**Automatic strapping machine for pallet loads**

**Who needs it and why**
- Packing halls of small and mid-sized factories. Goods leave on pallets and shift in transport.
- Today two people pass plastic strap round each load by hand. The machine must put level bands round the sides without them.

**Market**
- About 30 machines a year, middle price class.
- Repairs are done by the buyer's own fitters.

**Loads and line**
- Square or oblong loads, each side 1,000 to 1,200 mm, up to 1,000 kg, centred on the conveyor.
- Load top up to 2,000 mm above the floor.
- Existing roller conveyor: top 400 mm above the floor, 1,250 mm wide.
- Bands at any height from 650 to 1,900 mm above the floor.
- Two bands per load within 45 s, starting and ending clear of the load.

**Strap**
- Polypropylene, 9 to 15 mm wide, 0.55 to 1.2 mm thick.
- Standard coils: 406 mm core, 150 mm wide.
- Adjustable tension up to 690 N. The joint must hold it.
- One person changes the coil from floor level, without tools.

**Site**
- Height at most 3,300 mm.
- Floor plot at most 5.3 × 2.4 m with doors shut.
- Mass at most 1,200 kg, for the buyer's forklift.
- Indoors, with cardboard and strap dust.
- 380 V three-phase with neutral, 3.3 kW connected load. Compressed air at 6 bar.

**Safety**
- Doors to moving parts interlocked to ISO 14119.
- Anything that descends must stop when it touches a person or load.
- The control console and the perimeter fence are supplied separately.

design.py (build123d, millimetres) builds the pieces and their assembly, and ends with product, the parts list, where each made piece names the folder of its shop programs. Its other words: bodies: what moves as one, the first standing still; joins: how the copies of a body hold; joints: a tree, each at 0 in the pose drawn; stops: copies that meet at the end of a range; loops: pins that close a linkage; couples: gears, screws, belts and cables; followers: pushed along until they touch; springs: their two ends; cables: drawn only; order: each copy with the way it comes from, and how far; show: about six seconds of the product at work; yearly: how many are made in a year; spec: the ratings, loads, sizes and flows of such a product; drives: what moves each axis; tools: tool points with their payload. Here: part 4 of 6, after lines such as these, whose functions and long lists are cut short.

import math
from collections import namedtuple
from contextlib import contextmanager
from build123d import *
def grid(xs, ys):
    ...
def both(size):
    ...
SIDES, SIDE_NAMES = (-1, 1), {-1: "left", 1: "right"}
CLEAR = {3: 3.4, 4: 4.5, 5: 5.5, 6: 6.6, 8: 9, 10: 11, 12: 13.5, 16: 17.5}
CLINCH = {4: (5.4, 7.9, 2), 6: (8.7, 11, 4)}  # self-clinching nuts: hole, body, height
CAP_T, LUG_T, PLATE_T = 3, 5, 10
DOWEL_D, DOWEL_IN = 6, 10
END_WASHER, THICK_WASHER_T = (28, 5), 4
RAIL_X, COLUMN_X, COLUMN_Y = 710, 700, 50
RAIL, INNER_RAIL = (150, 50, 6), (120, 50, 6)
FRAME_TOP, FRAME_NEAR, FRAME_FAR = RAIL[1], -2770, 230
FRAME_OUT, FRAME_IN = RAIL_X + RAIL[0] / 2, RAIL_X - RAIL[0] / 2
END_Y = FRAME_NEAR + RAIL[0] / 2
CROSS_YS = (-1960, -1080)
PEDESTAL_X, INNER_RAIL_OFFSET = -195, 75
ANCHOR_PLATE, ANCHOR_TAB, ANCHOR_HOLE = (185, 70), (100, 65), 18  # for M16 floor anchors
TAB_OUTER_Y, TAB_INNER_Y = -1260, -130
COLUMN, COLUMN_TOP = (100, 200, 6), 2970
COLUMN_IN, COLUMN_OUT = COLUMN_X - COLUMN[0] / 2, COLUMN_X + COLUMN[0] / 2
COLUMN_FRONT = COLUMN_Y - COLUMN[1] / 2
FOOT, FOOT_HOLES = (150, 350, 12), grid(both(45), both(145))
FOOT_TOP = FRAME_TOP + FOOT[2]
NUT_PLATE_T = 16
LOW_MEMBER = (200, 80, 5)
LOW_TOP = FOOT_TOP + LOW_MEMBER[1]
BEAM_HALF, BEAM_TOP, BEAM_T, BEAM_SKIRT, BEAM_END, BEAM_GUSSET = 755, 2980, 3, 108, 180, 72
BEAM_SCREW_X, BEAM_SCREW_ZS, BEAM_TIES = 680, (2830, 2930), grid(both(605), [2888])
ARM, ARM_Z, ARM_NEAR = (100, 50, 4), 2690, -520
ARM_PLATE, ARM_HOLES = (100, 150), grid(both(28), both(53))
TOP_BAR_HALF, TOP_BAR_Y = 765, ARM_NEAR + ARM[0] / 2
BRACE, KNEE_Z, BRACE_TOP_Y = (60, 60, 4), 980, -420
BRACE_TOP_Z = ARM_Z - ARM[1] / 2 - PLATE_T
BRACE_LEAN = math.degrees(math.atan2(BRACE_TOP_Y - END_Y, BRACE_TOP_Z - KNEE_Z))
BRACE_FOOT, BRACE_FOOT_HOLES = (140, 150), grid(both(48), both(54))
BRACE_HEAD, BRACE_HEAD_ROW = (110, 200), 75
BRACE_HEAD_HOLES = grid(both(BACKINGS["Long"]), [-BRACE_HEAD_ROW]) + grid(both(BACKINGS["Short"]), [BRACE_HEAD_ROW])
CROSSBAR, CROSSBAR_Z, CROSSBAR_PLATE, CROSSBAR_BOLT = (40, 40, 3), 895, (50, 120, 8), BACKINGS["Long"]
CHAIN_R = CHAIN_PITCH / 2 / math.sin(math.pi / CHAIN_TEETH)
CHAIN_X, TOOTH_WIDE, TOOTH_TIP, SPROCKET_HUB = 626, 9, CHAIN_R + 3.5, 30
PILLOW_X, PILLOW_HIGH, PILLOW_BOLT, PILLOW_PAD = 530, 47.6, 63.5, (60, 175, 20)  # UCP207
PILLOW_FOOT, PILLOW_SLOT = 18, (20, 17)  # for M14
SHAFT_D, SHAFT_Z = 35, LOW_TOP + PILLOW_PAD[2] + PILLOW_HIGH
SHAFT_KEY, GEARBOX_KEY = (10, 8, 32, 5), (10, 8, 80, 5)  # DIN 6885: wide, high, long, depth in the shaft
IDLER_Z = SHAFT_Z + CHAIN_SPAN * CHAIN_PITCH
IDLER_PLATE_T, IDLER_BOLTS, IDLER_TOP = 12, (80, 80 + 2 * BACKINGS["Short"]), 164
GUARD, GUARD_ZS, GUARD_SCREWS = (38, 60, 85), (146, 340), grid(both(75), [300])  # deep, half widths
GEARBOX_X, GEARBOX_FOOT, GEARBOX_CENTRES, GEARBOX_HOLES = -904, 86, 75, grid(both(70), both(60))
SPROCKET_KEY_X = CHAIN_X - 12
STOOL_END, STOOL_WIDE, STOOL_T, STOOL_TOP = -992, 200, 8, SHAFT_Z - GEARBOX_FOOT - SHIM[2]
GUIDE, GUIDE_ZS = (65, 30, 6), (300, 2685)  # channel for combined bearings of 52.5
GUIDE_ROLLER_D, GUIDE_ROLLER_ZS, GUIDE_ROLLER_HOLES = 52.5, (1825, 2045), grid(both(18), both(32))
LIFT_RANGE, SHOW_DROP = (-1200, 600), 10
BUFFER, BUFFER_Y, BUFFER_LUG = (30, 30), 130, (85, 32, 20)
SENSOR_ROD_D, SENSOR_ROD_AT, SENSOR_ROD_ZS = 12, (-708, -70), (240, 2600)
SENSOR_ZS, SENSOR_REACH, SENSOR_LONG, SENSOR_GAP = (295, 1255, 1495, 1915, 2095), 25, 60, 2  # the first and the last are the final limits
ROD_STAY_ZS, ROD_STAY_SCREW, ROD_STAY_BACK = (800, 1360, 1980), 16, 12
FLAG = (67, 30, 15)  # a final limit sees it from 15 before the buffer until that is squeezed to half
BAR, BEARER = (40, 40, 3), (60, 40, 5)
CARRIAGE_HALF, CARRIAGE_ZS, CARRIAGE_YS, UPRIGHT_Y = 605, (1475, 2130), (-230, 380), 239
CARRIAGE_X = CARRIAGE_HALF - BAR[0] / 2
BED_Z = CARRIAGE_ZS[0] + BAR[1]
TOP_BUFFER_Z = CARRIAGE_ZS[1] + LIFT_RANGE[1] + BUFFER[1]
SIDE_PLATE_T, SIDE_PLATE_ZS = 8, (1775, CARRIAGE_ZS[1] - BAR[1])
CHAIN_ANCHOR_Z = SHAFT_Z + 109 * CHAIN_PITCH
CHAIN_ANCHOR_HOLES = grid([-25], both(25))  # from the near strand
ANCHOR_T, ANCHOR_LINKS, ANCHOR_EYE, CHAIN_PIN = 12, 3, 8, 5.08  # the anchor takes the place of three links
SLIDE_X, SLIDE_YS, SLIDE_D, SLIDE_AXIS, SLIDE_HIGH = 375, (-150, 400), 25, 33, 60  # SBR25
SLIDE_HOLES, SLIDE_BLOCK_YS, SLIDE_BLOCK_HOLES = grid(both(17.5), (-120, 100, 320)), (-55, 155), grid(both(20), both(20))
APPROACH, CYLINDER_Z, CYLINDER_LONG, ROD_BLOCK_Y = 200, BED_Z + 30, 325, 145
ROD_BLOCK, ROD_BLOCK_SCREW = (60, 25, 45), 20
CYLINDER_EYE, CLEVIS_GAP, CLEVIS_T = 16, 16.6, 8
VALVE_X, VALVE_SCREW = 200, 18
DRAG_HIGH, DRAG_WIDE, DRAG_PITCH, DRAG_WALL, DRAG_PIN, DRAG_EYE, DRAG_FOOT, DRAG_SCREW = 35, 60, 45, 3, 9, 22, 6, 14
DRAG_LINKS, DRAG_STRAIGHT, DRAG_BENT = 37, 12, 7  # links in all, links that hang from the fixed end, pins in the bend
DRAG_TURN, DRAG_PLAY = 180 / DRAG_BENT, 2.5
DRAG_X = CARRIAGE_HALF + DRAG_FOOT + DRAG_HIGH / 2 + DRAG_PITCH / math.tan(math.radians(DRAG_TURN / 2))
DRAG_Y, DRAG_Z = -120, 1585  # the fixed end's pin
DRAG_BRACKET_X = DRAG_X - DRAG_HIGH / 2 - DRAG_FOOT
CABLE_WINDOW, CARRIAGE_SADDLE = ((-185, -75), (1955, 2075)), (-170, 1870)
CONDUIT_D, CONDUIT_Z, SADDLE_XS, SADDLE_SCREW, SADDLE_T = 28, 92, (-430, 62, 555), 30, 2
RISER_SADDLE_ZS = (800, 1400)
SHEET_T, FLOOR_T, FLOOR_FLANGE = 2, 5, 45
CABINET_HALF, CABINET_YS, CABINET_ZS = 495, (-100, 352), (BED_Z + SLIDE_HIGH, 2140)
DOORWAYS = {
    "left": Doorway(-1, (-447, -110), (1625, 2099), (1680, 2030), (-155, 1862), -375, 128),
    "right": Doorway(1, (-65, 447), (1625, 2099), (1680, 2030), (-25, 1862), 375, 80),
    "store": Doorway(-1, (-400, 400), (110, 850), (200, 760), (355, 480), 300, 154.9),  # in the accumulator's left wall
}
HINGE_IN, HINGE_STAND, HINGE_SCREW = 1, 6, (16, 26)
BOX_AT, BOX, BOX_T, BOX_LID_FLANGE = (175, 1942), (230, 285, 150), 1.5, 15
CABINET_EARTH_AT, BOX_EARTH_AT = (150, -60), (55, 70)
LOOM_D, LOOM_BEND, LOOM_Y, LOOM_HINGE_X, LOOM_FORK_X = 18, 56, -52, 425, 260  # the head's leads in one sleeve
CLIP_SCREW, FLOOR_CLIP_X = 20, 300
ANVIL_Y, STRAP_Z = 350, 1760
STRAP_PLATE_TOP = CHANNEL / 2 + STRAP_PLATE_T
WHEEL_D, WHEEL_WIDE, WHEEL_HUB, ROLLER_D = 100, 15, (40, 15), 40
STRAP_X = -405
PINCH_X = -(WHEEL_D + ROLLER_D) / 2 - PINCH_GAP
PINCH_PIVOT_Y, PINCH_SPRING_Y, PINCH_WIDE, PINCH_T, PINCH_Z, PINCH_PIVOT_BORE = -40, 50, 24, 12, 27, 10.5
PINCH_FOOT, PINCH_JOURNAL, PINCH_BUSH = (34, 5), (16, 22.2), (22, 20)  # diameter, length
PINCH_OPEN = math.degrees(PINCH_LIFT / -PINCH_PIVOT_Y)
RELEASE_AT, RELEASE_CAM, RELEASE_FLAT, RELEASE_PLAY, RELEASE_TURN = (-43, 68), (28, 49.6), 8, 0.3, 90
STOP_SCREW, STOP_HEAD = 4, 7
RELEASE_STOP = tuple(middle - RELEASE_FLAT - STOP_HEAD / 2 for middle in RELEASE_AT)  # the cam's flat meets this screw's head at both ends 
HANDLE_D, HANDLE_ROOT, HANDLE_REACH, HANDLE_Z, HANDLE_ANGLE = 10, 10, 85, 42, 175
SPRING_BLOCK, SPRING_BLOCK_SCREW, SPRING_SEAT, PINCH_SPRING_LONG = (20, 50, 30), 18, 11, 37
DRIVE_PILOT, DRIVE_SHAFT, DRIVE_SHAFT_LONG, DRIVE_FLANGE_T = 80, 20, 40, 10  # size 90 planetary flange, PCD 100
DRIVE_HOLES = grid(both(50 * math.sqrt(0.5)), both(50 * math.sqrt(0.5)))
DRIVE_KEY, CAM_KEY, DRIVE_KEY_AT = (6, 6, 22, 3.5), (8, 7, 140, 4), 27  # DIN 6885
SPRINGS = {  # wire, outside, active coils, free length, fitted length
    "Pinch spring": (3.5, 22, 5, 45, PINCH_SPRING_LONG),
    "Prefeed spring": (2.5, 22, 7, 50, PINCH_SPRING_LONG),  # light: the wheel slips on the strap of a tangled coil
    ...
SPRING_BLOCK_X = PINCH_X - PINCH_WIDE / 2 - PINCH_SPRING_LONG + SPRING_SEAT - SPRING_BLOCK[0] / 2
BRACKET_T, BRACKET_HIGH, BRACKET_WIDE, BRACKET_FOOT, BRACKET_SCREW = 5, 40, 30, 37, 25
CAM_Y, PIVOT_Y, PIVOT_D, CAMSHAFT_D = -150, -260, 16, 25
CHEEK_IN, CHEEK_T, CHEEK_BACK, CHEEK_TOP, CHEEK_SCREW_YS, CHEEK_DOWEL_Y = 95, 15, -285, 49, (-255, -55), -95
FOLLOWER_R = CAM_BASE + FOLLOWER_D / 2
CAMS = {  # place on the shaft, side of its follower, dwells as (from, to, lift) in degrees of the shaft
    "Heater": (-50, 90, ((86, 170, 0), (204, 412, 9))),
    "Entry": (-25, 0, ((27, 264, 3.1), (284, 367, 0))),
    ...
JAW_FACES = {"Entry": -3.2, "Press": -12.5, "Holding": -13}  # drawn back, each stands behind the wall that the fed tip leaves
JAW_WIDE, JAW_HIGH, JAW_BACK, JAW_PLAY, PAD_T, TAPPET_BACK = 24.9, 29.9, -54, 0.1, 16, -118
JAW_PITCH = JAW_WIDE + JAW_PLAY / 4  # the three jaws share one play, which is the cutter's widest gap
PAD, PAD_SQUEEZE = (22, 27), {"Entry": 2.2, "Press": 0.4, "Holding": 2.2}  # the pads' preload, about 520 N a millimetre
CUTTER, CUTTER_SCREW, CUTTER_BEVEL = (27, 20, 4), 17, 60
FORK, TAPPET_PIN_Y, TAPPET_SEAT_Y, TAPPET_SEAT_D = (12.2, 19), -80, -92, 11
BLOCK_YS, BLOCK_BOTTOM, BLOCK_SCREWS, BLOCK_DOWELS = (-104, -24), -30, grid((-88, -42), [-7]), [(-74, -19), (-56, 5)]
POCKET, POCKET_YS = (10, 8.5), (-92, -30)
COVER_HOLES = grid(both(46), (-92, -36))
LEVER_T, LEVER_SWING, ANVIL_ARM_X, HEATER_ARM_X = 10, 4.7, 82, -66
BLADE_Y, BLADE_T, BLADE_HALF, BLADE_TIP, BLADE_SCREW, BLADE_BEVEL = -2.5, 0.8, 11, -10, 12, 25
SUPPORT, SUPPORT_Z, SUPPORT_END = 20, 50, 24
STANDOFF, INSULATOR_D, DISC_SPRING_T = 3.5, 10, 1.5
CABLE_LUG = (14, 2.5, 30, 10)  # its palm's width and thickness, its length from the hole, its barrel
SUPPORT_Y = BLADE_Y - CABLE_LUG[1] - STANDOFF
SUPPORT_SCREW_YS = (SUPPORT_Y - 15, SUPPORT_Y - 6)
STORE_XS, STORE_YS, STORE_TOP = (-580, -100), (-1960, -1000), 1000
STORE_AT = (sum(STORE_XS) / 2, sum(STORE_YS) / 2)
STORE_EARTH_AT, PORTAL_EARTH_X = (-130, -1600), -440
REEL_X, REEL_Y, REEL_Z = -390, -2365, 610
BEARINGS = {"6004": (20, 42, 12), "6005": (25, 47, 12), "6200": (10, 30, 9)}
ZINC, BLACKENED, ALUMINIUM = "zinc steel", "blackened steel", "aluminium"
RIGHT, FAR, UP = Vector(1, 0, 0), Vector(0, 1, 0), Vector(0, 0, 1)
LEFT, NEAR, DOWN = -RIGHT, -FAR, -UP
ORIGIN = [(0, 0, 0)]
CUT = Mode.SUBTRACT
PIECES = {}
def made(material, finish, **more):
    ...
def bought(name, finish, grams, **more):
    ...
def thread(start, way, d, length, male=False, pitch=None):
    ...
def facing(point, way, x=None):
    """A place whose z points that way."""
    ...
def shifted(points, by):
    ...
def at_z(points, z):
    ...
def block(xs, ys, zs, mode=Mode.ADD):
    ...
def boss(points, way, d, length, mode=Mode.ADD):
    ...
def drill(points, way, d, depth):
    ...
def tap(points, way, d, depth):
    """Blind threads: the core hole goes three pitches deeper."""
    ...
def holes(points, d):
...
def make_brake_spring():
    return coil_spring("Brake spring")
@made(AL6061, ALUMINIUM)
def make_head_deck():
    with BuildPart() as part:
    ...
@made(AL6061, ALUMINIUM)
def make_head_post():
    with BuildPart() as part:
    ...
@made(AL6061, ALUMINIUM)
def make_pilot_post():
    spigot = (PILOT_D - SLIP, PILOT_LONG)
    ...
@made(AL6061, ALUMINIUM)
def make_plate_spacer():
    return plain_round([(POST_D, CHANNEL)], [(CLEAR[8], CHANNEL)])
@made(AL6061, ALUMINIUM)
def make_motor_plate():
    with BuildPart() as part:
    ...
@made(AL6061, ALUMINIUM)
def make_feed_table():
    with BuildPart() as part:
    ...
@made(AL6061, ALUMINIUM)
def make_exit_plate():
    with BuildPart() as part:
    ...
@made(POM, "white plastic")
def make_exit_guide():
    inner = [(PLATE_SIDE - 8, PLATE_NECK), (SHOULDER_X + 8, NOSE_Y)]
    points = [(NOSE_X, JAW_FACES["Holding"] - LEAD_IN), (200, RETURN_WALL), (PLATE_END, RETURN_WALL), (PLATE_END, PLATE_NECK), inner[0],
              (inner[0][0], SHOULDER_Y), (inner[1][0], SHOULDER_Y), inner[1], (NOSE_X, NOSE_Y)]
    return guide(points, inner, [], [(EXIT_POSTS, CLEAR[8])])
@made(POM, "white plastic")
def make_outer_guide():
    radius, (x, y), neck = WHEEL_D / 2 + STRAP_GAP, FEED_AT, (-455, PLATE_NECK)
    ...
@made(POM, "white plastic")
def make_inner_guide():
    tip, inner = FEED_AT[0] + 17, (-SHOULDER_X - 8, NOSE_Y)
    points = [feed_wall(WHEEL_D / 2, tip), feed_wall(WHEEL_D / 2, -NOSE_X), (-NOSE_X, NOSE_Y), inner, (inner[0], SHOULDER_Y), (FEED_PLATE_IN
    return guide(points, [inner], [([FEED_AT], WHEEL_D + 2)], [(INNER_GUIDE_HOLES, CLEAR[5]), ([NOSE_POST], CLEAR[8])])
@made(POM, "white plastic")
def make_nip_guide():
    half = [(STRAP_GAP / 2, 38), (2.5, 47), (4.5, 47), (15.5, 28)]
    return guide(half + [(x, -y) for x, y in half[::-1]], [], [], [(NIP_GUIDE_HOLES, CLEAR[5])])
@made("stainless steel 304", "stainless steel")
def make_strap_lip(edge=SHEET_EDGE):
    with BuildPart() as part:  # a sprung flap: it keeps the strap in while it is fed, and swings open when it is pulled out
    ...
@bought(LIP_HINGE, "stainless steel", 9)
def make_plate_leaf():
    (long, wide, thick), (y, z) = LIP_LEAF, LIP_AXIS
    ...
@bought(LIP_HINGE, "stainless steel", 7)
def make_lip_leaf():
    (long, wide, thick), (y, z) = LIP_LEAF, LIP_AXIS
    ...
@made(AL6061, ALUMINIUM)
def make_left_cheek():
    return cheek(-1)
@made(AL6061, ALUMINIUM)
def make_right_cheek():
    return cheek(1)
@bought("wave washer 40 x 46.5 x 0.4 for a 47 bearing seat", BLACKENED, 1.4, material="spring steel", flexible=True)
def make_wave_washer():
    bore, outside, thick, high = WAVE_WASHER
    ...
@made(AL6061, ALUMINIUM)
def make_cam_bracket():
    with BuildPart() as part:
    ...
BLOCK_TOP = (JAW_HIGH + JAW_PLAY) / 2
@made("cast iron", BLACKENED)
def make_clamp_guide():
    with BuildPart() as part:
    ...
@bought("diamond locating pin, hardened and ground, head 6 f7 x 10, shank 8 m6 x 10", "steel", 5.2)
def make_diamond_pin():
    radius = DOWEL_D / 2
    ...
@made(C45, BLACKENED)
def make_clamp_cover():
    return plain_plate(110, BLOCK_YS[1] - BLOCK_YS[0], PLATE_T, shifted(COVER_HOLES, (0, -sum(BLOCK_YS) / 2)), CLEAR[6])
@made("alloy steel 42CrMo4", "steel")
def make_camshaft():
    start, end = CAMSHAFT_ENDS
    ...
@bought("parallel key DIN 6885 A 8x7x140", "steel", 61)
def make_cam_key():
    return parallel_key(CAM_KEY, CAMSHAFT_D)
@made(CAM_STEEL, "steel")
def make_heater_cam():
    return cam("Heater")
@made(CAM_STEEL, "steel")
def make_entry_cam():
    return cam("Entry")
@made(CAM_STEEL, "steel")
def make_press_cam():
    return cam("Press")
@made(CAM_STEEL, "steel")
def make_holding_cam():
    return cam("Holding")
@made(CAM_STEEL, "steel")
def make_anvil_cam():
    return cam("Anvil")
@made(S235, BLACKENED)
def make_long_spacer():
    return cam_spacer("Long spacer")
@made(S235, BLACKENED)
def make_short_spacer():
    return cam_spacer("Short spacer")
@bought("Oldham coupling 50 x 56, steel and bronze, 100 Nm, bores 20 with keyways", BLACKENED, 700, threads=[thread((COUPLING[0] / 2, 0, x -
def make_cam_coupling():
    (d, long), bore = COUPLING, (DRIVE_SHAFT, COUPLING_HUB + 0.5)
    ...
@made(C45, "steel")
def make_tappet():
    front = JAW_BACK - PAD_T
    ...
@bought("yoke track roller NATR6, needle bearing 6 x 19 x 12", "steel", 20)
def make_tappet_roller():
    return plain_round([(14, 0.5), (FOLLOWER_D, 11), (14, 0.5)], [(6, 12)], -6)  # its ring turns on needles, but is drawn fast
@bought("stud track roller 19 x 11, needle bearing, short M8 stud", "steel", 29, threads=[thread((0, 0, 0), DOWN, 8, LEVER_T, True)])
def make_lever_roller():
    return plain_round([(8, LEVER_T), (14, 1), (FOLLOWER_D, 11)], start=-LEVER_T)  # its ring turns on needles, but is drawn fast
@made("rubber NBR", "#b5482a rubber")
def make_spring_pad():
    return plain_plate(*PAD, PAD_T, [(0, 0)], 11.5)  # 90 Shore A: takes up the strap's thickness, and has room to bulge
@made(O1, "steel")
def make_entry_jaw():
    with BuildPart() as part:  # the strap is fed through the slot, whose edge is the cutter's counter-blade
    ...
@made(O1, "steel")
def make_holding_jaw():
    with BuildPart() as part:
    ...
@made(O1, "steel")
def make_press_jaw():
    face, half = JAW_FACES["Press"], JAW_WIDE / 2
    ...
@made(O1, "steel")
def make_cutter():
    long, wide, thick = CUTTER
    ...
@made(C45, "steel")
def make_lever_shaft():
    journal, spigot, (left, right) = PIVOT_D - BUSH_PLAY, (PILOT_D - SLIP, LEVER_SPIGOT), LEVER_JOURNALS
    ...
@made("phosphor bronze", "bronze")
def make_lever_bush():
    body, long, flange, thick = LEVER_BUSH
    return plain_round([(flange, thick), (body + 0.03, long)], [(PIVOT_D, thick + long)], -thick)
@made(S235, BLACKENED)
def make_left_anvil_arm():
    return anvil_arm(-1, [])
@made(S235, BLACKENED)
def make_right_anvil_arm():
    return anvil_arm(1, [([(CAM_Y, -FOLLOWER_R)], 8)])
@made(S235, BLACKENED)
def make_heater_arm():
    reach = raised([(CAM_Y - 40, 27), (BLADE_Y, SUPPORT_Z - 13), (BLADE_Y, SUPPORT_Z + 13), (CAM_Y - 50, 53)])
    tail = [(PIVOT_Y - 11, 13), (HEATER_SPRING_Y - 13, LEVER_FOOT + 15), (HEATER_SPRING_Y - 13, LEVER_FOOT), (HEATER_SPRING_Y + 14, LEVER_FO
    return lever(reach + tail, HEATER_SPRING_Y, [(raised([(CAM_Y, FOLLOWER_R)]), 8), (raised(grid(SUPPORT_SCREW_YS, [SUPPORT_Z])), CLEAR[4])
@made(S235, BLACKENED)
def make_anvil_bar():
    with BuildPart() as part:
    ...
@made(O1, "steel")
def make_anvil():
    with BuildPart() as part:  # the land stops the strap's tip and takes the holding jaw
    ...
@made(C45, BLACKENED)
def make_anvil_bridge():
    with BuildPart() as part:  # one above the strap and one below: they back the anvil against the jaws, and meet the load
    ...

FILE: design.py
@made("stainless steel 304", "stainless steel")
def make_heater_support():
    start = HEATER_ARM_X + LEVER_T
    with BuildPart() as part:
        block((start, SUPPORT_END), (SUPPORT_Y - SUPPORT, SUPPORT_Y), (SUPPORT_Z - SUPPORT / 2, SUPPORT_Z + SUPPORT / 2))
        tap([(start, y, SUPPORT_Z) for y in SUPPORT_SCREW_YS], RIGHT, 4, 17)
        drill([(x, SUPPORT_Y, SUPPORT_Z) for x in both(BLADE_SCREW)], NEAR, INSULATOR_D, SUPPORT)
    return part.part


@bought("steatite shoulder bush for M6", "white plastic", 2, material="ceramic")
def make_heater_insulator():
    return plain_round([(INSULATOR_D - 0.1, 9), (14, STANDOFF)], [(CLEAR[6], 9 + STANDOFF)], -9)


@bought("tubular cable lug 25 mm2 for M6, nickel-plated copper", "chrome", 11, material="copper")
def make_heater_lug():
    wide, thick, long, barrel = CABLE_LUG
    with BuildPart() as part:
        with BuildSketch():
            panel(both(wide / 2), (-wide / 2, long / 2), 4)
            holes([(0, 0)], CLEAR[6])
        extrude(amount=thick)
        boss([(0, long, barrel / 2 + 0.2)], NEAR, barrel, 18)
        drill([(0, long, barrel / 2 + 0.2)], NEAR, 8, 14)
    return part.part


@bought("thick washer DIN 7349 8.4 x 21 x 4", ZINC, 9)
def make_thick_washer():
    return sleeve(8.4, 21, THICK_WASHER_T)  # spans a pilot post's hole


@bought("conical spring washer DIN 6796 6, stainless", "stainless steel", 1.4)
def make_spring_washer():
    return sleeve(6.4, 14, DISC_SPRING_T)  # pressed flat: it keeps the lug on the blade as they warm and cool


@made("stainless spring steel 301", "stainless steel", flexible=True)
def make_heater_blade():
    top = SUPPORT_Z + SUPPORT / 2
    with BuildPart() as part:  # the current runs down one leg and up the other; the legs give when the press closes the straps on it
        with BuildSketch():
            panel(both(BLADE_HALF), (BLADE_TIP, top), 2)
            panel(both(BLADE_SCREW + SUPPORT / 2), (top - SUPPORT, top), 2)  # wide ears stay cool under the lugs
            panel(both(0.6), (BLADE_TIP + 6, top + 1), 0.5, CUT)
            holes(grid(both(BLADE_SCREW), [SUPPORT_Z]), CLEAR[6])
        extrude(amount=BLADE_T)
        mitre((0, BLADE_TIP, 0), UP.rotate(Axis.X, BLADE_BEVEL))
    return part.part

# ---------------------------------------------------------------- standard parts

STANDARDS = {"Cap screw": "ISO4762", "Button screw": "ISO7380", "Countersunk screw": "ISO10642", "Bolt": "ISO4017", "Set screw": "ISO4026",
             "Nut": "ISO4032", "Lock nut": "ISO7040", "Thin nut": "ISO4035", "Clinch nut": "CLINCH",
             "Wing nut": "DIN315", "Washer": "ISO7089", "Dowel": "ISO2338", "Circlip": "DIN6799", "Inner ring": "BEARING", "Outer ring": "BEARING"}
FLATS = {4: 7, 5: 8, 6: 10, 8: 13, 10: 16, 12: 18, 14: 21, 16: 24}
CAP_HEADS = {3: (5.5, 2.5), 4: (7, 3), 5: (8.5, 4), 6: (10, 5), 8: (13, 6), 10: (16, 8)}  # across, key
BUTTON_HEADS = {4: (7.6, 2.5), 5: (9.5, 3), 6: (10.5, 4), 8: (14, 5)}
NUT_HIGH = {4: 3.2, 5: 4.7, 6: 5.2, 8: 6.8, 10: 8.4, 16: 14.8}
WASHERS = {6: (6.4, 12, 1.6), 8: (8.4, 16, 1.6), 10: (10.5, 20, 2), 12: (13, 24, 2.5), 14: (15, 28, 2.5), 16: (17, 30, 3)}


def make_cap_screw(d, length):
    with BuildPart() as part:
        turn([(d, length), (CAP_HEADS[d][0], d)], start=-length)
        hexagon(CAP_HEADS[d][1], 0.45 * d, d, CUT)
    return part.part


def make_button_screw(d, length):
    (head, key), high = BUTTON_HEADS[d], 0.55 * d
    with BuildPart() as part:
        with BuildSketch(Plane.XZ):
            with BuildLine():
                Polyline((0.38 * d, high), (0, high), (0, -length), (d / 2, -length), (d / 2, 0), (head / 2, 0), (head / 2, 0.15 * high))
                RadiusArc((head / 2, 0.15 * high), (0.38 * d, high), -0.7 * head)
            make_face()
        revolve(axis=Axis.Z)
        hexagon(key, 0.4 * high, high, CUT)
    return part.part


def make_countersunk_screw(d, length):
    with BuildPart() as part:
        with BuildSketch(Plane.XZ):
            outline((0, 0), (0, -length), (d / 2, -length), (d / 2, -0.62 * d), (1.12 * d, 0))
        revolve(axis=Axis.Z)
        hexagon(BUTTON_HEADS[d][1], -0.44 * d, 0, CUT)
    return part.part


def make_bolt(d, length):
    with BuildPart() as part:
        hexagon(FLATS[d], 0, {8: 5.3, 10: 6.4, 12: 7.5, 14: 8.8, 16: 10}[d])
        boss(ORIGIN, DOWN, d, length)
    return part.part


def make_set_screw(d, length):
    with BuildPart() as part:
        boss(ORIGIN, DOWN, d, length)
        hexagon(d / 2, -0.39 * length, 0, CUT)
    return part.part


def make_nut(d):
    return ring_nut(d, FLATS[d], NUT_HIGH[d])


def make_thin_nut(d, _pitch):
    return ring_nut(d, FLATS[d], d / 2)


def make_clinch_nut(d):
    shank, body, high = CLINCH[d]
    with BuildPart() as part:
        boss(ORIGIN, UP, body, high)
        boss(ORIGIN, DOWN, shank, 0.9)
        Hole(d / 2)
    return part.part


def make_lock_nut(d):
    with BuildPart() as part:
        hexagon(FLATS[d], 0, NUT_HIGH[d])
        boss(ORIGIN, UP, 0.9 * FLATS[d], NUT_HIGH[d] + 0.3 * d)
        Hole(d / 2)
    return part.part


def make_wing_nut(d):
    wing = [(0.8 * d, 0.4 * d), (1.9 * d, 1.2 * d), (2.5 * d, 2.3 * d), (1.7 * d, 2.6 * d), (0.7 * d, 1.2 * d)]
    with BuildPart() as part:
        Cone(d, 0.8 * d, 1.3 * d, align=(Align.CENTER, Align.CENTER, Align.MIN))
        with BuildSketch(Plane.XZ):
            for side in SIDES:
                outline(*[(side * x, z) for x, z in wing])
        extrude(amount=0.2 * d, both=True)
        Hole(d / 2)
    return part.part


def sleeve(bore, outside, long):
    with BuildPart() as part:
        boss(ORIGIN, UP, outside, long)
        Hole(bore / 2)
    return part.part


def make_washer(d):
    return sleeve(*WASHERS[d])


def make_dowel(d, length):
    return plain_round([(d, length)])


def make_circlip(groove):
    with BuildPart() as part:
        with BuildSketch():
            Circle(groove)
            holes([(0, 0)], groove)
            panel((0, groove), both(0.42 * groove), mode=CUT)
        extrude(amount=1)
    return part.part


def bearing_race(number):
    bore, outside, _ = BEARINGS[str(number)]
    return bore + 0.32 * (outside - bore)


def make_inner_ring(number):
    bore, _, wide = BEARINGS[str(number)]
    return sleeve(bore, bearing_race(number), wide)


def make_outer_ring(number):
    _, outside, wide = BEARINGS[str(number)]
    return sleeve(bearing_race(number) + 0.1, outside, wide)


def shoulder_screw(long, threaded):
    with BuildPart() as part:
        turn([(10, threaded), (11.96, long), (18, 9)], start=-threaded)
        hexagon(6, long + 4, long + 9, CUT)
    return part.part


@bought("shoulder screw 12 x 50, short thread M10 x 11", BLACKENED, 68, threads=[thread((0, 0, 0), DOWN, 10, 11, True)])
def make_release_pivot():
    return shoulder_screw(50, 11)


@bought("shoulder screw ISO 7379 12 x 60, M10", BLACKENED, 80, threads=[thread((0, 0, 0), DOWN, 10, 16, True)])
def make_dancer_pivot():
    return shoulder_screw(60, 16)


# ---------------------------------------------------------------- putting it together

PLACES, EARTH_STUDS, BODIES, JOINS, BENCHES = {}, {}, {"frame": []}, [], [[]]
JOINTS, STOPS, LOOPS, COUPLES, FOLLOWERS, FITTED_SPRINGS, DRIVES, CABLES = ([] for _ in range(8))
FLAT_YZ, FLAT_XZ = Plane.YZ.location, Plane.XZ.location


def listed(vector):
    return [round(value, 4) + 0 for value in vector]


def standard(kind, *size):
    """The name of a standard part, entered in the list of pieces."""
    label = ("" if STANDARDS[kind] in ("ISO2338", "DIN6799", "BEARING") else "M") + "x".join(map(str, size))
    PIECES[f"{kind} {label}"] = {"bought": f"{STANDARDS[kind]} {label}"}
    return f"{kind} {label}"


def join(how, copy, *others):
    JOINS.extend([copy, other, how] for other in others)
    return copy


class Link:
    """A body of the machine, with the frame in which places on it are given."""

    def __init__(self, body, frame=Location()):
        self.body, self.frame = body, frame

    def at(self, place=Location(), body=None):
        return Link(body or self.body, self.frame * place)

    def point(self, *point):
        return listed((self.frame * Pos(Vector(*point))).position)

    def way(self, way):
        return listed((self.frame * Pos(Vector(way))).position - self.frame.position)

    def copy(self, name, place=Location()):
        PLACES.setdefault(name, []).append(self.frame * place)
        BODIES.setdefault(self.body, []).append(f"{name}-{len(PLACES[name])}")
        return BODIES[self.body][-1]

    def step(self, copies, way):
        """way: where the copies come from, a list of moves outward, or a word for what is laid in place."""
        if isinstance(way, str):
            BENCHES[-1].append({"put": copies, "in_place": way})
        elif isinstance(way, list):
            BENCHES[-1].append({"put": copies, "path": [self.way(move) for move in way]})
        else:
            BENCHES[-1].append({"put": copies, "from": self.way(way.normalized()), "travel": round(way.length) if way.length > 2 else 60})
        return copies

    def put(self, name, place=Location(), way=UP, **joins):
        (copy,) = self.step([self.copy(name, place)], way)
        for how, others in joins.items():
            join(how, copy, *([others] if isinstance(others, str) else others))
        return copy

    def fasten(self, name, points, way):
        return self.step([self.copy(name, facing(point, way)) for point in points], way)

    def screws(self, d, length, points, way=UP, kind="Cap screw", clear=1, washers=False):
        if washers:
            self.fasten(standard("Washer", d), points, way * 10)
            points = [Vector(point) + way * WASHERS[d][2] for point in points]
        return self.fasten(standard(kind, d, length), points, way * (length + clear))

    def buttons(self, d, length, points, way=UP):
        return self.screws(d, length, points, way, "Button screw")

    def bolts(self, d, length, points, way=UP, washers=False):
        return self.screws(d, length, points, way, "Bolt", washers=washers)

    def dowels(self, host, length, points, way):
        """Pins pressed into a face, from which they stand out that way."""
        pins = self.fasten(standard("Dowel", DOWEL_D, length), [Vector(point) - way * DOWEL_IN for point in points], way * length)
        join("press", host, *pins)
        return pins

    def end_screw(self, length, point, way):
        """A thick washer and a screw in a shaft's end."""
        self.fasten("End washer", [point], way * 10)
        self.screws(6, length, [Vector(point) + way * END_WASHER[1]], way)

    def clinch(self, sheet, points, way, d=4):
        """Self-clinching nuts, pressed into the back of a sheet."""
        join("press", sheet, *self.fasten(standard("Clinch nut", d), points, way * 5))

    def sensor_nuts(self, points, way):
        return self.fasten(standard("Thin nut", 12, 1), points, way)

    def earth(self, name, point, wall=0):
        """An earth stud in a tapped hole, or with a nut behind a thin wall."""
        (EARTH_STUDS[name],) = self.fasten("Earth stud", [point], UP * 15)
        if wall:
            self.fasten(standard("Nut", 5), [Vector(point) - UP * wall], DOWN * 10)

    @contextmanager
    def aside(self, group, way):
        """Built on the bench first, and then put in as one."""
        BENCHES.append([])
        yield
        steps = BENCHES.pop()
        BENCHES[-1].append({"group": group, "steps": steps})
        self.step([f"@{group}"], way)

    def joint(self, kind, name, point, axis, span=None, body=None, **more):
        """Adds a joint, and gives the link that it moves."""
        JOINTS.append({"name": name, "type": kind, "on": self.body, "moves": body or name, "at": self.point(point), "axis": self.way(axis), **({"range": list(span)} if span else {}), **more})
        return self.at(body=body or name)

    def spring(self, name, point, way, other, comes):
        copy = self.put(name, facing(point, way), comes)
        FITTED_SPRINGS.append({"copy": copy, "from": [self.body, self.point(point)], "to": [other.body, self.point(Vector(point) + way * SPRINGS[name][4])]})


def push_aside(copy, by):
    """A copy that is slid off its place while the last step is done."""
    BENCHES[-1][-1]["aside"] = {copy: listed(by)}


def stop(joint, at, *between):
    STOPS.append({"joint": joint, "at": at, "between": list(between)})


def drive(joint, by, rated, peak, speed, **more):
    DRIVES.append({"joint": joint, "by": by, "rated": rated, "peak": peak, "speed": speed, **more})


def bearing(number, inner, outer, place, way):
    return inner.step([inner.copy(standard("Inner ring", number), place), outer.copy(standard("Outer ring", number), place)], way)


def door_joint(face, name):
    doorway = DOORWAYS[name]
    pin = (hinge_x(doorway), -HINGE_STAND, doorway.lock[1])
    return face.joint("hinge", f"{name} door", pin, UP * doorway.side, (0, doorway.swing), holds_by="hand", after={f"{name} lock": 90})


FRAME = Link("frame")
CARRIAGE = FRAME.joint("slide", "lift", (0, COLUMN_Y, sum(GUIDE_ROLLER_ZS) / 2), UP, LIFT_RANGE, "carriage")
CABINET = CARRIAGE.joint("slide", "approach", (0, 0, CYLINDER_Z), FAR, (0, APPROACH), "head")
HEAD = CABINET.at(Pos(0, ANVIL_Y, STRAP_Z))
CABINET_FACE = CABINET.at(Pos(0, CABINET_YS[0]))
STORE_FACE = FRAME.at(Pos(STORE_XS[0], STORE_AT[1]) * Rot(0, 0, -90))
DOORS = {name: door_joint(STORE_FACE if name == "store" else CABINET_FACE, name) for name in DOORWAYS}
JUNCTION = DOORS["right"].at(Pos(BOX_AT[0], 0, BOX_AT[1]) * FLAT_XZ)
STORE = FRAME.at(Pos(STRAP_X, 0) * FLAT_YZ)


def weld_floor_frame():
    z = FRAME_TOP / 2
    end = FRAME.put("End member", Pos(0, END_Y, z))
    rails = [FRAME.put("Side rail", Pos(x, COLUMN_Y, z), weld=end) for x in both(RAIL_X)]
    near = FRAME.put("Near member", Pos(0, CROSS_YS[0], z), weld=rails)
    FRAME.put("Far member", Pos(0, CROSS_YS[1], z), weld=rails)
    under = FRAME_TOP - RAIL[2] - NUT_PLATE_T
    for side, rail in zip(SIDES, rails):
        with FRAME.aside(f"{SIDE_NAMES[side]} inner rail", UP):  # plates deep in a tube are plug-welded through its wall
            middle = Pos(PEDESTAL_X + side * INNER_RAIL_OFFSET, REEL_Y)
            inner = FRAME.put("Inner rail", middle * Pos(0, 0, z), weld=[end, near])
            FRAME.put("Pedestal backing", middle * Pos(0, 0, under), NEAR * 400, weld=inner)
        FRAME.put("Foot backing", Pos(side * RAIL_X, END_Y, under), RIGHT * side * 150, weld=end)
        FRAME.put("Nut plate", Pos(side * RAIL_X, COLUMN_Y, under), FAR * 370, weld=rail)
        FRAME.put("Rail cap", facing((side * RAIL_X, FRAME_FAR, z), FAR, RIGHT), FAR, weld=rail)
        FRAME.put("Rail cap", facing((side * (FRAME_OUT - CAP_T), END_Y, z), RIGHT * side, FAR), RIGHT * side, weld=end)
        FRAME.put("Anchor plate", Pos(side * COLUMN_X, FRAME_NEAR - ANCHOR_PLATE[1] / 2), weld=end)
        for x, y in ((FRAME_OUT + ANCHOR_TAB[1] / 2, TAB_OUTER_Y), (FRAME_IN - ANCHOR_TAB[1] / 2, TAB_INNER_Y)):
            FRAME.put("Anchor tab", Pos(side * x, y) * Rot(0, 0, 90), weld=rail)
    FRAME.put("Motor stool", Pos(GEARBOX_X, COLUMN_Y), weld=rails[0])


def raise_portal():
    with FRAME.aside("portal", UP):
        low = FRAME.put("Low member", Pos(0, COLUMN_Y, LOW_TOP - LOW_MEMBER[1] / 2))
        for side, name in zip(SIDES, ("Left column", "Right column")):
            post = FRAME.put(name, Pos(side * COLUMN_X, COLUMN_Y), RIGHT * side, weld=low)
            FRAME.put("Column foot", Pos(side * RAIL_X, COLUMN_Y, FRAME_TOP), DOWN, weld=post)
            FRAME.put("Arm backing", Pos(side * COLUMN_X, COLUMN_FRONT + COLUMN[2] + PLATE_T, ARM_Z) * FLAT_XZ, UP * 360, weld=post)
            FRAME.put("Short backing", facing((side * (COLUMN_IN + COLUMN[2]), COLUMN_Y, IDLER_Z + sum(IDLER_BOLTS) / 2), RIGHT * side, UP), UP * 160, weld=post)
            FRAME.put("Pillow pad", Pos(side * PILLOW_X, COLUMN_Y, LOW_TOP), weld=low)
            FRAME.put("Guide channel", Pos(side * COLUMN_IN, COLUMN_Y, GUIDE_ZS[0]) * Rot(0, 0, 90 * side), LEFT * side, weld=post)
            z = CARRIAGE_ZS[0] + LIFT_RANGE[0] - BUFFER[1] - BUFFER_LUG[2]
            FRAME.put("Buffer lug", facing((side * (COLUMN_IN - BUFFER_LUG[0] / 2), BUFFER_Y, z), UP, RIGHT * side), LEFT * side, weld=post)
        FRAME.put("Chain bracket", Pos(DRAG_BRACKET_X, DRAG_Y, DRAG_Z + DRAG_PITCH / 2), RIGHT, weld="Right column-1")
        for z in (SENSOR_ROD_ZS[0] - PLATE_T, SENSOR_ROD_ZS[1]):
            FRAME.put("Rod lug", Pos(*SENSOR_ROD_AT, z), NEAR, weld="Left column-1")
    FRAME.bolts(16, 35, [point for x in both(RAIL_X) for point in at_z(shifted(FOOT_HOLES, (x, COLUMN_Y)), FOOT_TOP)])


def fit_braces():
    with FRAME.aside("top frame", NEAR):
        bar = FRAME.put("Top bar", Pos(0, TOP_BAR_Y, ARM_Z))
        for side in SIDES:
            inside = Pos(side * RAIL_X, BRACE_TOP_Y, ARM_Z - ARM[1] / 2 + ARM[2])
            FRAME.put("Long backing", inside * Pos(0, -BRACE_HEAD_ROW), RIGHT * side * 130, weld=bar)
            FRAME.put("Top bar cap", facing((side * TOP_BAR_HALF, TOP_BAR_Y, ARM_Z), RIGHT * side, FAR), RIGHT * side, weld=bar)
            arm = FRAME.put(f"{SIDE_NAMES[side]} arm".capitalize(), Pos(side * COLUMN_X, BRACE_TOP_Y, ARM_Z), FAR, weld=bar)
            FRAME.put("Short backing", inside * Pos(0, BRACE_HEAD_ROW), FAR * 320, weld=arm)
            FRAME.put("Arm plate", Pos(side * COLUMN_X, COLUMN_FRONT, ARM_Z) * FLAT_XZ, FAR, weld=arm)
    FRAME.bolts(10, 30, [(middle + x, COLUMN_FRONT - PLATE_T, ARM_Z + z) for middle in both(COLUMN_X) for x, z in ARM_HOLES], NEAR)
    for side, name in zip(SIDES, ("Left post", "Right post")):
        x = side * RAIL_X
        with FRAME.aside(f"{SIDE_NAMES[side]} brace", RIGHT * side * 200):
            foot = FRAME.put("Brace foot", Pos(x, END_Y, FRAME_TOP))
            post = FRAME.put(name, Pos(x, END_Y), weld=foot)
            FRAME.put("Long backing", facing((x - side * (BRACE[0] / 2 - BRACE[2]), END_Y, CROSSBAR_Z), RIGHT * side, UP), UP * 180, weld=post)
            slope = FRAME.put("Brace slope", Pos(x, END_Y, KNEE_Z) * Rot(-BRACE_LEAN, 0, 0), weld=post)
            FRAME.put("Brace head", Pos(x, BRACE_TOP_Y, BRACE_TOP_Z), weld=slope)
        FRAME.bolts(12, 35, at_z(shifted(BRACE_FOOT_HOLES, (x, END_Y)), FRAME_TOP + PLATE_T), washers=True)
        FRAME.screws(10, 25, at_z(shifted(BRACE_HEAD_HOLES, (x, BRACE_TOP_Y)), BRACE_TOP_Z), DOWN)
    end = RAIL_X - BRACE[0] / 2 - CROSSBAR_PLATE[2]
    with FRAME.aside("crossbar", NEAR * 80):
        bar = FRAME.put("Crossbar", Pos(0, END_Y, CROSSBAR_Z))
        for side in SIDES:
            FRAME.put("Crossbar plate", facing((side * end, END_Y, CROSSBAR_Z), RIGHT * side, FAR), RIGHT * side, weld=bar)
    for side in SIDES:
        FRAME.screws(10, 25, [(side * end, END_Y, CROSSBAR_Z + z) for z in both(CROSSBAR_BOLT)], LEFT * side)


def fit_lift_drive():
    fixed = FRAME.at(Pos(0, COLUMN_Y, SHAFT_Z))
    shaft = fixed.joint("hinge", "cross shaft", (0, 0, 0), RIGHT)
    along = lambda x, way: facing((x, 0, 0), way, UP)
    inserts = [fixed.step([fixed.copy("Pillow housing", Pos(side * PILLOW_X, 0)), shaft.copy("Pillow insert", along(side * PILLOW_X, LEFT * side))], UP)[1] for side in SIDES]
    fixed.bolts(14, 35, at_z(grid(both(PILLOW_X), both(PILLOW_BOLT)), PILLOW_FOOT - PILLOW_HIGH), washers=True)
    sprockets = [shaft.put("Drive sprocket", along(side * CHAIN_X, LEFT * side), NEAR * 170) for side in SIDES]
    shaft.put("Cross shaft", along(0, RIGHT), LEFT * 1650)
    for side, sprocket in zip(SIDES, sprockets):
        shaft.put("Shaft key", along(side * SPROCKET_KEY_X, RIGHT), UP * 50)
        push_aside(sprocket, LEFT * side * (SHAFT_KEY[2] + 4))
    shaft.screws(8, 10, [(x, 0, SHAFT_D / 2 + SHAFT_KEY[1] - SHAFT_KEY[3] + 10) for x in both(CHAIN_X - 20)], kind="Set screw")
    shaft.screws(8, 10, [(x, 0, SHAFT_D / 2 + 10) for x in both(PILLOW_X - 20.5)], kind="Set screw")
    shaft.put("Gearbox key", along(GEARBOX_X, RIGHT))
    FRAME.put("Gearbox shim", Pos(GEARBOX_X, COLUMN_Y, STOOL_TOP), LEFT * 180)
    motor = fixed.step([fixed.copy("Lift gearmotor", Pos(GEARBOX_X, 0)), shaft.copy("Lift output", along(GEARBOX_X, RIGHT))], LEFT * 180)
    feet = shifted(GEARBOX_HOLES, (GEARBOX_X, 0))
    fixed.bolts(10, 35, at_z(feet, 12 - GEARBOX_FOOT))
    fixed.fasten(standard("Lock nut", 10), at_z(feet, STOOL_TOP - STOOL_T - SHAFT_Z), DOWN * 20)
    drive("lift", motor, 4400, 8800, 176, brake=True)
    return sprockets


def hang_carriage(sprockets):
    z, plate_x = BED_Z - BAR[1] / 2, CARRIAGE_HALF - SIDE_PLATE_T
    with CARRIAGE.aside("carriage", UP * 1600):
        bars = [CARRIAGE.put("Near bar", Pos(0, CARRIAGE_YS[0], z))]
        beds = [CARRIAGE.put(name, Pos(x, 0, z), weld=bars) for name, half in (("Side bar", CARRIAGE_X), ("Bearer", SLIDE_X)) for x in both(half)]
        bars.append(CARRIAGE.put("Far bar", Pos(0, CARRIAGE_YS[1], z), weld=beds))
        for side, bed in zip(SIDES, beds):
            x, out = side * CARRIAGE_X, RIGHT * side
            posts = [CARRIAGE.put("Near upright", Pos(x, CARRIAGE_YS[0], BED_Z), weld=bars[0]), CARRIAGE.put("Far upright", Pos(x, UPRIGHT_Y, BED_Z), weld=bed)]
            upper = CARRIAGE.put("Upper bar", Pos(x, 0, CARRIAGE_ZS[1] - BAR[1] / 2), weld=posts)
            CARRIAGE.put("Side plate", Pos(side * (plate_x + SIDE_PLATE_T / 2), 0, SIDE_PLATE_ZS[0]), out, weld=[upper, *posts])
            for post, y in zip(posts, (CARRIAGE_YS[0], UPRIGHT_Y)):
                CARRIAGE.put("Bar cap", Pos(x, y, CARRIAGE_ZS[1] - CAP_T), weld=post)
            for bar, y in zip(bars, CARRIAGE_YS):
                CARRIAGE.put("Bar cap", facing((side * (CARRIAGE_HALF - CAP_T), y, z), out), out, weld=bar)
            CARRIAGE.put("Clevis lug", Pos(side * (CLEVIS_GAP + CLEVIS_T) / 2, CARRIAGE_YS[0], CYLINDER_Z), weld=bars[0])
        CARRIAGE.put("Sensor flag", Pos(-CARRIAGE_HALF - FLAG[0] / 2, SENSOR_ROD_AT[1] - SENSOR_REACH + FLAG[2] / 2, z) * FLAT_XZ, LEFT, weld=beds[0])
        for number, (side, high) in enumerate(grid(SIDES, GUIDE_ROLLER_ZS), 1):
            stud = CARRIAGE.at(facing((side * CARRIAGE_HALF, COLUMN_Y, high), RIGHT * side, FAR))
            roller = stud.joint("hinge", f"guide roller {number}", (0, 0, 25), UP)
            stud.step([stud.copy("Guide stud"), roller.copy("Guide roller")], UP)
            stud.screws(8, 16, at_z(GUIDE_ROLLER_HOLES, -SIDE_PLATE_T), DOWN, clear=BAR[0])
    for side, sprocket in zip(SIDES, sprockets):
        name, inward = SIDE_NAMES[side], LEFT * side
        top = FRAME.at(facing((side * COLUMN_IN, COLUMN_Y, IDLER_Z), inward, NEAR * side))
        with top.aside(f"{name} idler plate", UP):
            plate = top.put("Idler plate")
            top.put("Jack lug", facing((0, IDLER_TOP - 2, COLUMN_IN - CHAIN_X), NEAR, RIGHT), weld=plate)
        top.bolts(10, 30, at_z(grid([0], IDLER_BOLTS), IDLER_PLATE_T), washers=True)
        middle = Pos(0, 0, COLUMN_IN - CHAIN_X)
        wheel = FRAME.joint("hinge", f"{name} idler", (side * CHAIN_X, COLUMN_Y, IDLER_Z), RIGHT)
        _, idler = top.step([top.copy("Idler ring", middle), wheel.copy("Idler sprocket", top.frame * middle)], UP)
        top.bolts(12, 35, [(0, 0, 2 * (COLUMN_IN - CHAIN_X) - IDLER_PLATE_T)])
        strand = CARRIAGE.at(facing((side * CARRIAGE_HALF, COLUMN_Y - CHAIN_R, CHAIN_ANCHOR_Z), -inward, FAR))
        strand.put("Anchor spacer", way=LEFT)
        anchor = strand.put("Chain anchor", Pos(0, 0, CHAIN_X - CARRIAGE_HALF - ANCHOR_T / 2), LEFT)
        strand.screws(8, 35, at_z(CHAIN_ANCHOR_HOLES, -SIDE_PLATE_T), DOWN, clear=BAR[0])
        chain = FRAME.put("Lift chain", Pos(side * CHAIN_X, COLUMN_Y, SHAFT_Z) * FLAT_YZ, "threaded")
        if side < 0:
            COUPLES.append({"follows": "cross shaft", "drive": "lift", "ratio": -math.degrees(1 / CHAIN_R), "between": [sprocket, anchor], "belt": chain})
            COUPLES.append({"follows": wheel.body, "drive": "cross shaft", "between": [idler, sprocket], "belt": chain})
        else:
            COUPLES.append({"follows": wheel.body, "drive": "lift", "ratio": -math.degrees(1 / CHAIN_R), "between": [idler, anchor], "belt": chain})
    with FRAME.aside("top beam", UP * 240):
        beam = FRAME.put("Top beam", Pos(0, COLUMN_Y, BEAM_TOP))
        for side, y in grid(SIDES, both((COLUMN[1] + BEAM_T) / 2)):
            FRAME.put("Beam gusset", facing((side * COLUMN_X, COLUMN_Y + y, BEAM_TOP), UP, RIGHT * side), DOWN, weld=beam)
        for side in SIDES:
            bridge = FRAME.put("Beam bridge", facing((side * CARRIAGE_HALF, COLUMN_Y, BEAM_TOP - BEAM_T), DOWN, RIGHT * side), DOWN * 120, weld=beam)
            FRAME.put("Buffer post", Pos(side * CARRIAGE_X, BUFFER_Y, TOP_BUFFER_Z), DOWN * 120, weld=bridge)
        for x, z in BEAM_TIES:
            FRAME.put("Beam tie", facing((x, COLUMN_Y, z), FAR), DOWN * 120)
            for face in SIDES:
                FRAME.buttons(6, 10, [(x, COLUMN_Y + face * (COLUMN[1] / 2 + BEAM_T), z)], FAR * face)
    for face in SIDES:
        FRAME.buttons(6, 10, [(x, COLUMN_Y + face * (COLUMN[1] / 2 + BEAM_T), high) for x, high in grid(both(BEAM_SCREW_X), BEAM_SCREW_ZS)], FAR * face)
    FRAME.bolts(10, 80, [(x, COLUMN_Y, BEAM_TOP) for x in both(CHAIN_X)])  # the chains' jack screws
    for end, way, bar in ((0, UP, "Side bar-1"), (1, DOWN, "Upper bar-1")):
        seat = UP * (CARRIAGE_ZS[end] + LIFT_RANGE[end]) - way * BUFFER[1]
        stop("lift", LIFT_RANGE[end], bar, FRAME.fasten("Buffer", [seat + (x, BUFFER_Y) for x in both(CARRIAGE_X)], way * 20)[0])


def fit_lift_fittings():
    with FRAME.aside("sensor rod", LEFT * 80):
        FRAME.put("Sensor rod", Pos(*SENSOR_ROD_AT, SENSOR_ROD_ZS[0]))
        for z in sorted(SENSOR_ZS + ROD_STAY_ZS):
            clamp = FRAME.at(Pos(*SENSOR_ROD_AT, z))
            clamp.put("Sensor clamp" if z in SENSOR_ZS else "Rod stay", way=UP * (SENSOR_ROD_ZS[1] - z + 20))
            if z in SENSOR_ZS:
                clamp.screws(6, 8, [(-SENSOR_ROD_D / 2 - 8, 0, 0)], LEFT, "Set screw")
                clamp.fasten("Proximity switch", [(-CARRIAGE_HALF - FLAG[0] - SENSOR_GAP - SENSOR_ROD_AT[0], -SENSOR_REACH, 0)], RIGHT)
                clamp.sensor_nuts([(-15, -SENSOR_REACH, 0)], LEFT * 25)
    FRAME.buttons(6, 20, [(*SENSOR_ROD_AT, SENSOR_ROD_ZS[0] - PLATE_T)], DOWN)
    FRAME.buttons(6, 20, [(*SENSOR_ROD_AT, SENSOR_ROD_ZS[1] + PLATE_T)])
    FRAME.screws(5, 40, [(SENSOR_ROD_AT[0] + ROD_STAY_SCREW, SENSOR_ROD_AT[1] - ROD_STAY_BACK, z) for z in ROD_STAY_ZS], NEAR)
    places = [Pos(x, COLUMN_FRONT, CONDUIT_Z) for x in SADDLE_XS] + [facing((COLUMN_OUT, COLUMN_Y, z), NEAR, UP) for z in RISER_SADDLE_ZS]
    for saddle in [*map(FRAME.at, places), CARRIAGE.at(facing((CARRIAGE_HALF - SIDE_PLATE_T, *CARRIAGE_SADDLE), FAR, UP))]:
        saddle.put("Conduit saddle", way=NEAR)
        saddle.buttons(5, 10, [(0, -2, SADDLE_SCREW)], NEAR)
    for side in SIDES:
        guard = FRAME.at(facing((side * COLUMN_IN, COLUMN_Y, 0), UP, LEFT * side))
        guard.put("Sprocket guard", way=[UP * 135, RIGHT * 60])
        guard.buttons(6, 10, [(SHEET_T, y, z) for y, z in GUARD_SCREWS], RIGHT)
    FRAME.earth("portal", (PORTAL_EARTH_X, COLUMN_Y - PILLOW_BOLT, LOW_TOP))


def drag_turn(pin, drop=0):
    """How far the cable chain is bent at a pin, once so many more links hang from its fixed end."""
    return DRAG_TURN if 0 <= pin - DRAG_STRAIGHT - drop < DRAG_BENT else 0


def hang_drag_chain():
    links = [FRAME.at(Pos(DRAG_X, DRAG_Y, DRAG_Z + DRAG_PITCH) * FLAT_XZ * Rot(0, 0, -90))]
    links[0].put("Fixed drag end", way=FAR)
    for pin in range(DRAG_LINKS):
        bent = drag_turn(pin)
        eye = links[-1].at(Pos(DRAG_PITCH, 0) * Rot(0, 0, -bent))
        links.append(eye.joint("hinge", f"drag link {pin + 1}", (0, 0, 0), DOWN, listed((-DRAG_PLAY - bent, DRAG_TURN + DRAG_PLAY - bent)), limp=True))
        links[-1].put("Drag link", way="opened")  # its cheeks snap over the pins of the link before
    links.append(links[-1].at(Pos(DRAG_PITCH, 0), CARRIAGE.body))
    links[-1].put("Moving drag end", way="opened")
    LOOPS.append({"between": [links[-2].body, CARRIAGE.body], "at": links[-1].point(0, 0, 0), "axis": listed(FAR)})
    for side, end in zip(SIDES, (links[0], links[-1])):
        end.buttons(5, 12, [(DRAG_PITCH / 2, side * DRAG_HIGH / 2, z) for z in both(DRAG_SCREW)], NEAR * side)
    return links


def fit_approach():
    for x in both(SLIDE_X):
        CARRIAGE.step([CARRIAGE.copy("Slide rail", Pos(x, 0, BED_Z)), *[CABINET.copy("Slide block", Pos(x, y, BED_Z)) for y in SLIDE_BLOCK_YS]], UP)
        CARRIAGE.screws(6, 12, at_z(shifted(SLIDE_HOLES, (x, 0)), BED_Z + 6), clear=SLIDE_HIGH)
    eye, cheek = Pos(0, CARRIAGE_YS[0], CYLINDER_Z), CLEVIS_GAP / 2 + CLEVIS_T
    with CARRIAGE.aside("cylinder", UP):
        cylinder = CARRIAGE.step([CARRIAGE.copy("Cylinder barrel", eye), CABINET.copy("Cylinder rod", eye)], UP)
        CABINET.put(standard("Thin nut", 10, 1.25), facing((0, ROD_BLOCK_Y - ROD_BLOCK[1] / 2, CYLINDER_Z), NEAR), FAR)
        CABINET.put("Rod block", Pos(0, ROD_BLOCK_Y, CYLINDER_Z), FAR)
    CARRIAGE.at(eye).screws(10, 50, [(-cheek, 0, 0)], LEFT)
    CARRIAGE.at(eye).fasten(standard("Lock nut", 10), [(cheek, 0, 0)], RIGHT)
    CARRIAGE.put("Air valve", Pos(VALVE_X, CARRIAGE_YS[0], BED_Z))
    CARRIAGE.screws(3, 25, [(VALVE_X + x, CARRIAGE_YS[0], BED_Z + 18) for x in both(VALVE_SCREW)])
    CABINET.put("Cabinet floor", Pos(0, 0, FLOOR_Z))
    CABINET.screws(6, 16, [point for middle in grid(both(SLIDE_X), SLIDE_BLOCK_YS) for point in at_z(shifted(SLIDE_BLOCK_HOLES, middle), FLOOR_Z + FLOOR_T)])
    CABINET.screws(8, 20, [(x, ROD_BLOCK_Y, FLOOR_Z + FLOOR_T) for x in both(ROD_BLOCK_SCREW)])
    CABINET.earth("cabinet", (*CABINET_EARTH_AT, FLOOR_Z + FLOOR_T))
    clip = CABINET.at(facing((FLOOR_CLIP_X, LOOM_Y, FLOOR_Z + FLOOR_T), NEAR, LEFT))
    clip.put("Loom clip", way=NEAR)
    clip.buttons(5, 10, [(0, -SADDLE_T, CLIP_SCREW)], NEAR)
    for end in (0, APPROACH):
        stop("approach", end, *cylinder)
    drive("approach", cylinder, 410, 480, 200)


def fit_roller(link, name, kind="Flanged roller"):
    """A strap roller on its bearing and pin; the pin's end is at z = PINCH_Z."""
    turning = link.joint("hinge", name, (0, 0, 0), UP)
    with link.aside(f"{name} on its pin", DOWN * 30):
        roller = turning.put(kind)
        inner, outer = bearing(6200, link, turning, Pos(0, 0, -BEARINGS["6200"][2] / 2), DOWN)
        join("press", outer, roller)
        link.put("Roller pin", press=inner)
        link.put(standard("Circlip", 8), Pos(0, 0, -BEARINGS["6200"][2] / 2 - 1), [LEFT * 4.5, DOWN * 10])


def fit_guide_roller(link, name, **joins):
    link.put("Roller bracket", Pos(0, 0, PINCH_Z), FAR, **joins)
    fit_roller(link, name)
    link.screws(8, 16, [(0, 0, PINCH_Z + BRACKET_T)])


def fit_release(link, name, lever, pin):
    """The cam that lifts a pinch roller for threading."""
    foot = link.at(Pos(*RELEASE_AT, STRAP_PLATE_TOP + 0.2))
    turning = foot.joint("hinge", f"{name} release", (0, 0, RELEASE_CAM[1] / 2), UP, (0, RELEASE_TURN), holds_by="hand")
    with foot.aside(turning.body, UP * 30):
        cam = turning.put("Release cam")
        turning.put("Release handle", facing(HANDLE_WAY * HANDLE_ROOT + UP * HANDLE_Z, HANDLE_WAY), HANDLE_WAY, weld=cam)
    link.fasten("Release pivot", [(*RELEASE_AT, STRAP_PLATE_TOP)], UP * 65)
    FOLLOWERS.append({"joint": f"{name} pinch", "between": [lever, cam], "toward": -1})
    for end in (0, RELEASE_TURN):
        stop(turning.body, end, cam, pin)


def fit_station(link, name, rated, peak, rpm, roller="Strap roller", spring="Pinch spring"):
    """A driven wheel with its sprung pinch roller, on a plate that is already there."""
    joint, level = name.lower(), PINCH_Z + PINCH_T / 2
    wheel = link.joint("hinge", joint, (0, 0, 0), DOWN, body=f"{joint} wheel")
    arm = link.joint("hinge", f"{joint} pinch", (PINCH_X, PINCH_PIVOT_Y, level), UP, (0, round(PINCH_OPEN, 2)))
    (pin,) = link.screws(STOP_SCREW, 10, [(*RELEASE_STOP, STRAP_PLATE_TOP)])
    link.put("Pinch pivot", Pos(PINCH_X, PINCH_PIVOT_Y, STRAP_PLATE_TOP))
    with link.aside(f"{joint} lever", UP * 30):
        lever = arm.put("Pinch lever", Pos(PINCH_X, 0, PINCH_Z))
        arm.put("Pinch bush", Pos(PINCH_X, PINCH_PIVOT_Y, PINCH_Z), DOWN, press=lever)
    link.screws(10, 40, [(PINCH_X, PINCH_PIVOT_Y, STRAP_PLATE_TOP + PINCH_FOOT[1] + PINCH_JOURNAL[1])], washers=True)
    link.spring(spring, (SPRING_BLOCK_X + SPRING_BLOCK[0] / 2 - SPRING_SEAT, PINCH_SPRING_Y, level), RIGHT, arm, LEFT * 20)
    link.put("Spring block", Pos(SPRING_BLOCK_X, PINCH_SPRING_Y, STRAP_PLATE_TOP), [LEFT * 12, UP * 50])
    link.buttons(6, 40, [(SPRING_BLOCK_X, PINCH_SPRING_Y + y, STRAP_PLATE_TOP + SPRING_BLOCK[2]) for y in both(SPRING_BLOCK_SCREW)])
    rest = Vector(PINCH_X + PINCH_WIDE / 2, PINCH_SPRING_Y, level)
    stop(arm.body, 0, lever, *link.fasten(standard("Washer", 6), [rest], RIGHT * 10))
    link.screws(6, 80, [rest + RIGHT * WASHERS[6][2]], RIGHT)  # sets the gap; the nut locks it
    link.fasten(standard("Nut", 6), [(SPRING_BLOCK_X - SPRING_BLOCK[0] / 2, PINCH_SPRING_Y, level)], LEFT * 12)
    fit_release(link, joint, lever, pin)
    flange = Pos(0, 0, STRAP_PLATE_TOP)
    motor = link.step([link.copy(f"{name} gearmotor", flange), wheel.copy(f"{name} output", flange)], UP)
    link.screws(6, 20, at_z(DRIVE_HOLES, STRAP_PLATE_TOP + DRIVE_FLANGE_T))
    wheel.put("Wheel spacer", Pos(0, 0, WHEEL_WIDE / 2), DOWN * 40)
    wheel.put("Drive key", flange * Pos(0, 0, -DRIVE_KEY_AT), RIGHT * 10)
    wheel.put("Strap wheel", way=DOWN * 35)
    wheel.end_screw(20, (0, 0, WHEEL_FOOT), DOWN)
    fit_roller(arm.at(Pos(PINCH_X, 0)), f"{joint} roller", roller)
    arm.screws(8, 25, [(PINCH_X, 0, PINCH_Z + PINCH_T)])
    drive(joint, motor, rated, peak, 6 * rpm)

def build_clamps(cams):
    guide_block = HEAD.put("Clamp guide")
    for side in SIDES:
        dowel, diamond = (Vector(side * CHEEK_IN, y, z) for y, z in BLOCK_DOWELS)
        HEAD.dowels(guide_block, 20, [dowel], RIGHT * side)
        HEAD.put("Diamond pin", facing(diamond, RIGHT * side, dowel - diamond), RIGHT * side * 20, press=guide_block)
    for place, name in enumerate(JAW_FACES, -1):
        *_, dwells = CAMS[name]
        fixed = HEAD.at(Pos(place * JAW_PITCH, 0))
        clamp = fixed.joint("slide", f"{name.lower()} jaw", (0, JAW_BACK, 0), FAR, (0, max(lift for *_, lift in dwells)))
        low = SPRINGS["Clamp spring"][1] / 2 - BLOCK_TOP - POCKET[1]
        fixed.spring("Clamp spring", (0, TAPPET_PIN_Y + 3 + SPRINGS["Clamp spring"][4], low), NEAR, clamp, UP)
        with clamp.aside(clamp.body, UP):  # the jaw gives on its pad by the strap's thickness, but moves as one with its tappet here
            clamp.put(f"{name} jaw")
            if name == "Press":
                blade = clamp.at(facing((-JAW_WIDE / 2, JAW_FACES[name], 0), RIGHT, NEAR))
                blade.put("Cutter", way=DOWN)
                blade.screws(4, 12, [(CUTTER_SCREW, 0, 0)], DOWN, "Countersunk screw")
            clamp.put("Spring pad", Pos(0, JAW_BACK - PAD_SQUEEZE[name] / 2) * FLAT_XZ, NEAR)
            tappet = clamp.put("Tappet", way=NEAR)
            clamp.screws(6, 50, [(0, TAPPET_SEAT_Y, 0)], NEAR)  # preloads the pad and sets the jaw's face
            roller = clamp.put("Tappet roller", facing((0, CAM_Y + FOLLOWER_R, 0), RIGHT), NEAR)
            clamp.put(standard("Dowel", 6, 24), facing((-12, CAM_Y + FOLLOWER_R, 0), RIGHT), RIGHT, press=tappet)
            clamp.put(standard("Dowel", 6, 18), Pos(0, TAPPET_PIN_Y, 0.5 - BLOCK_TOP - POCKET[1]), DOWN, press=tappet)
        FOLLOWERS.append({"joint": clamp.body, "between": [roller, cams[name]], "toward": -1})
    HEAD.put("Clamp cover", Pos(0, sum(BLOCK_YS) / 2, BLOCK_TOP))
    HEAD.screws(6, 20, at_z(COVER_HOLES, BLOCK_TOP + PLATE_T))
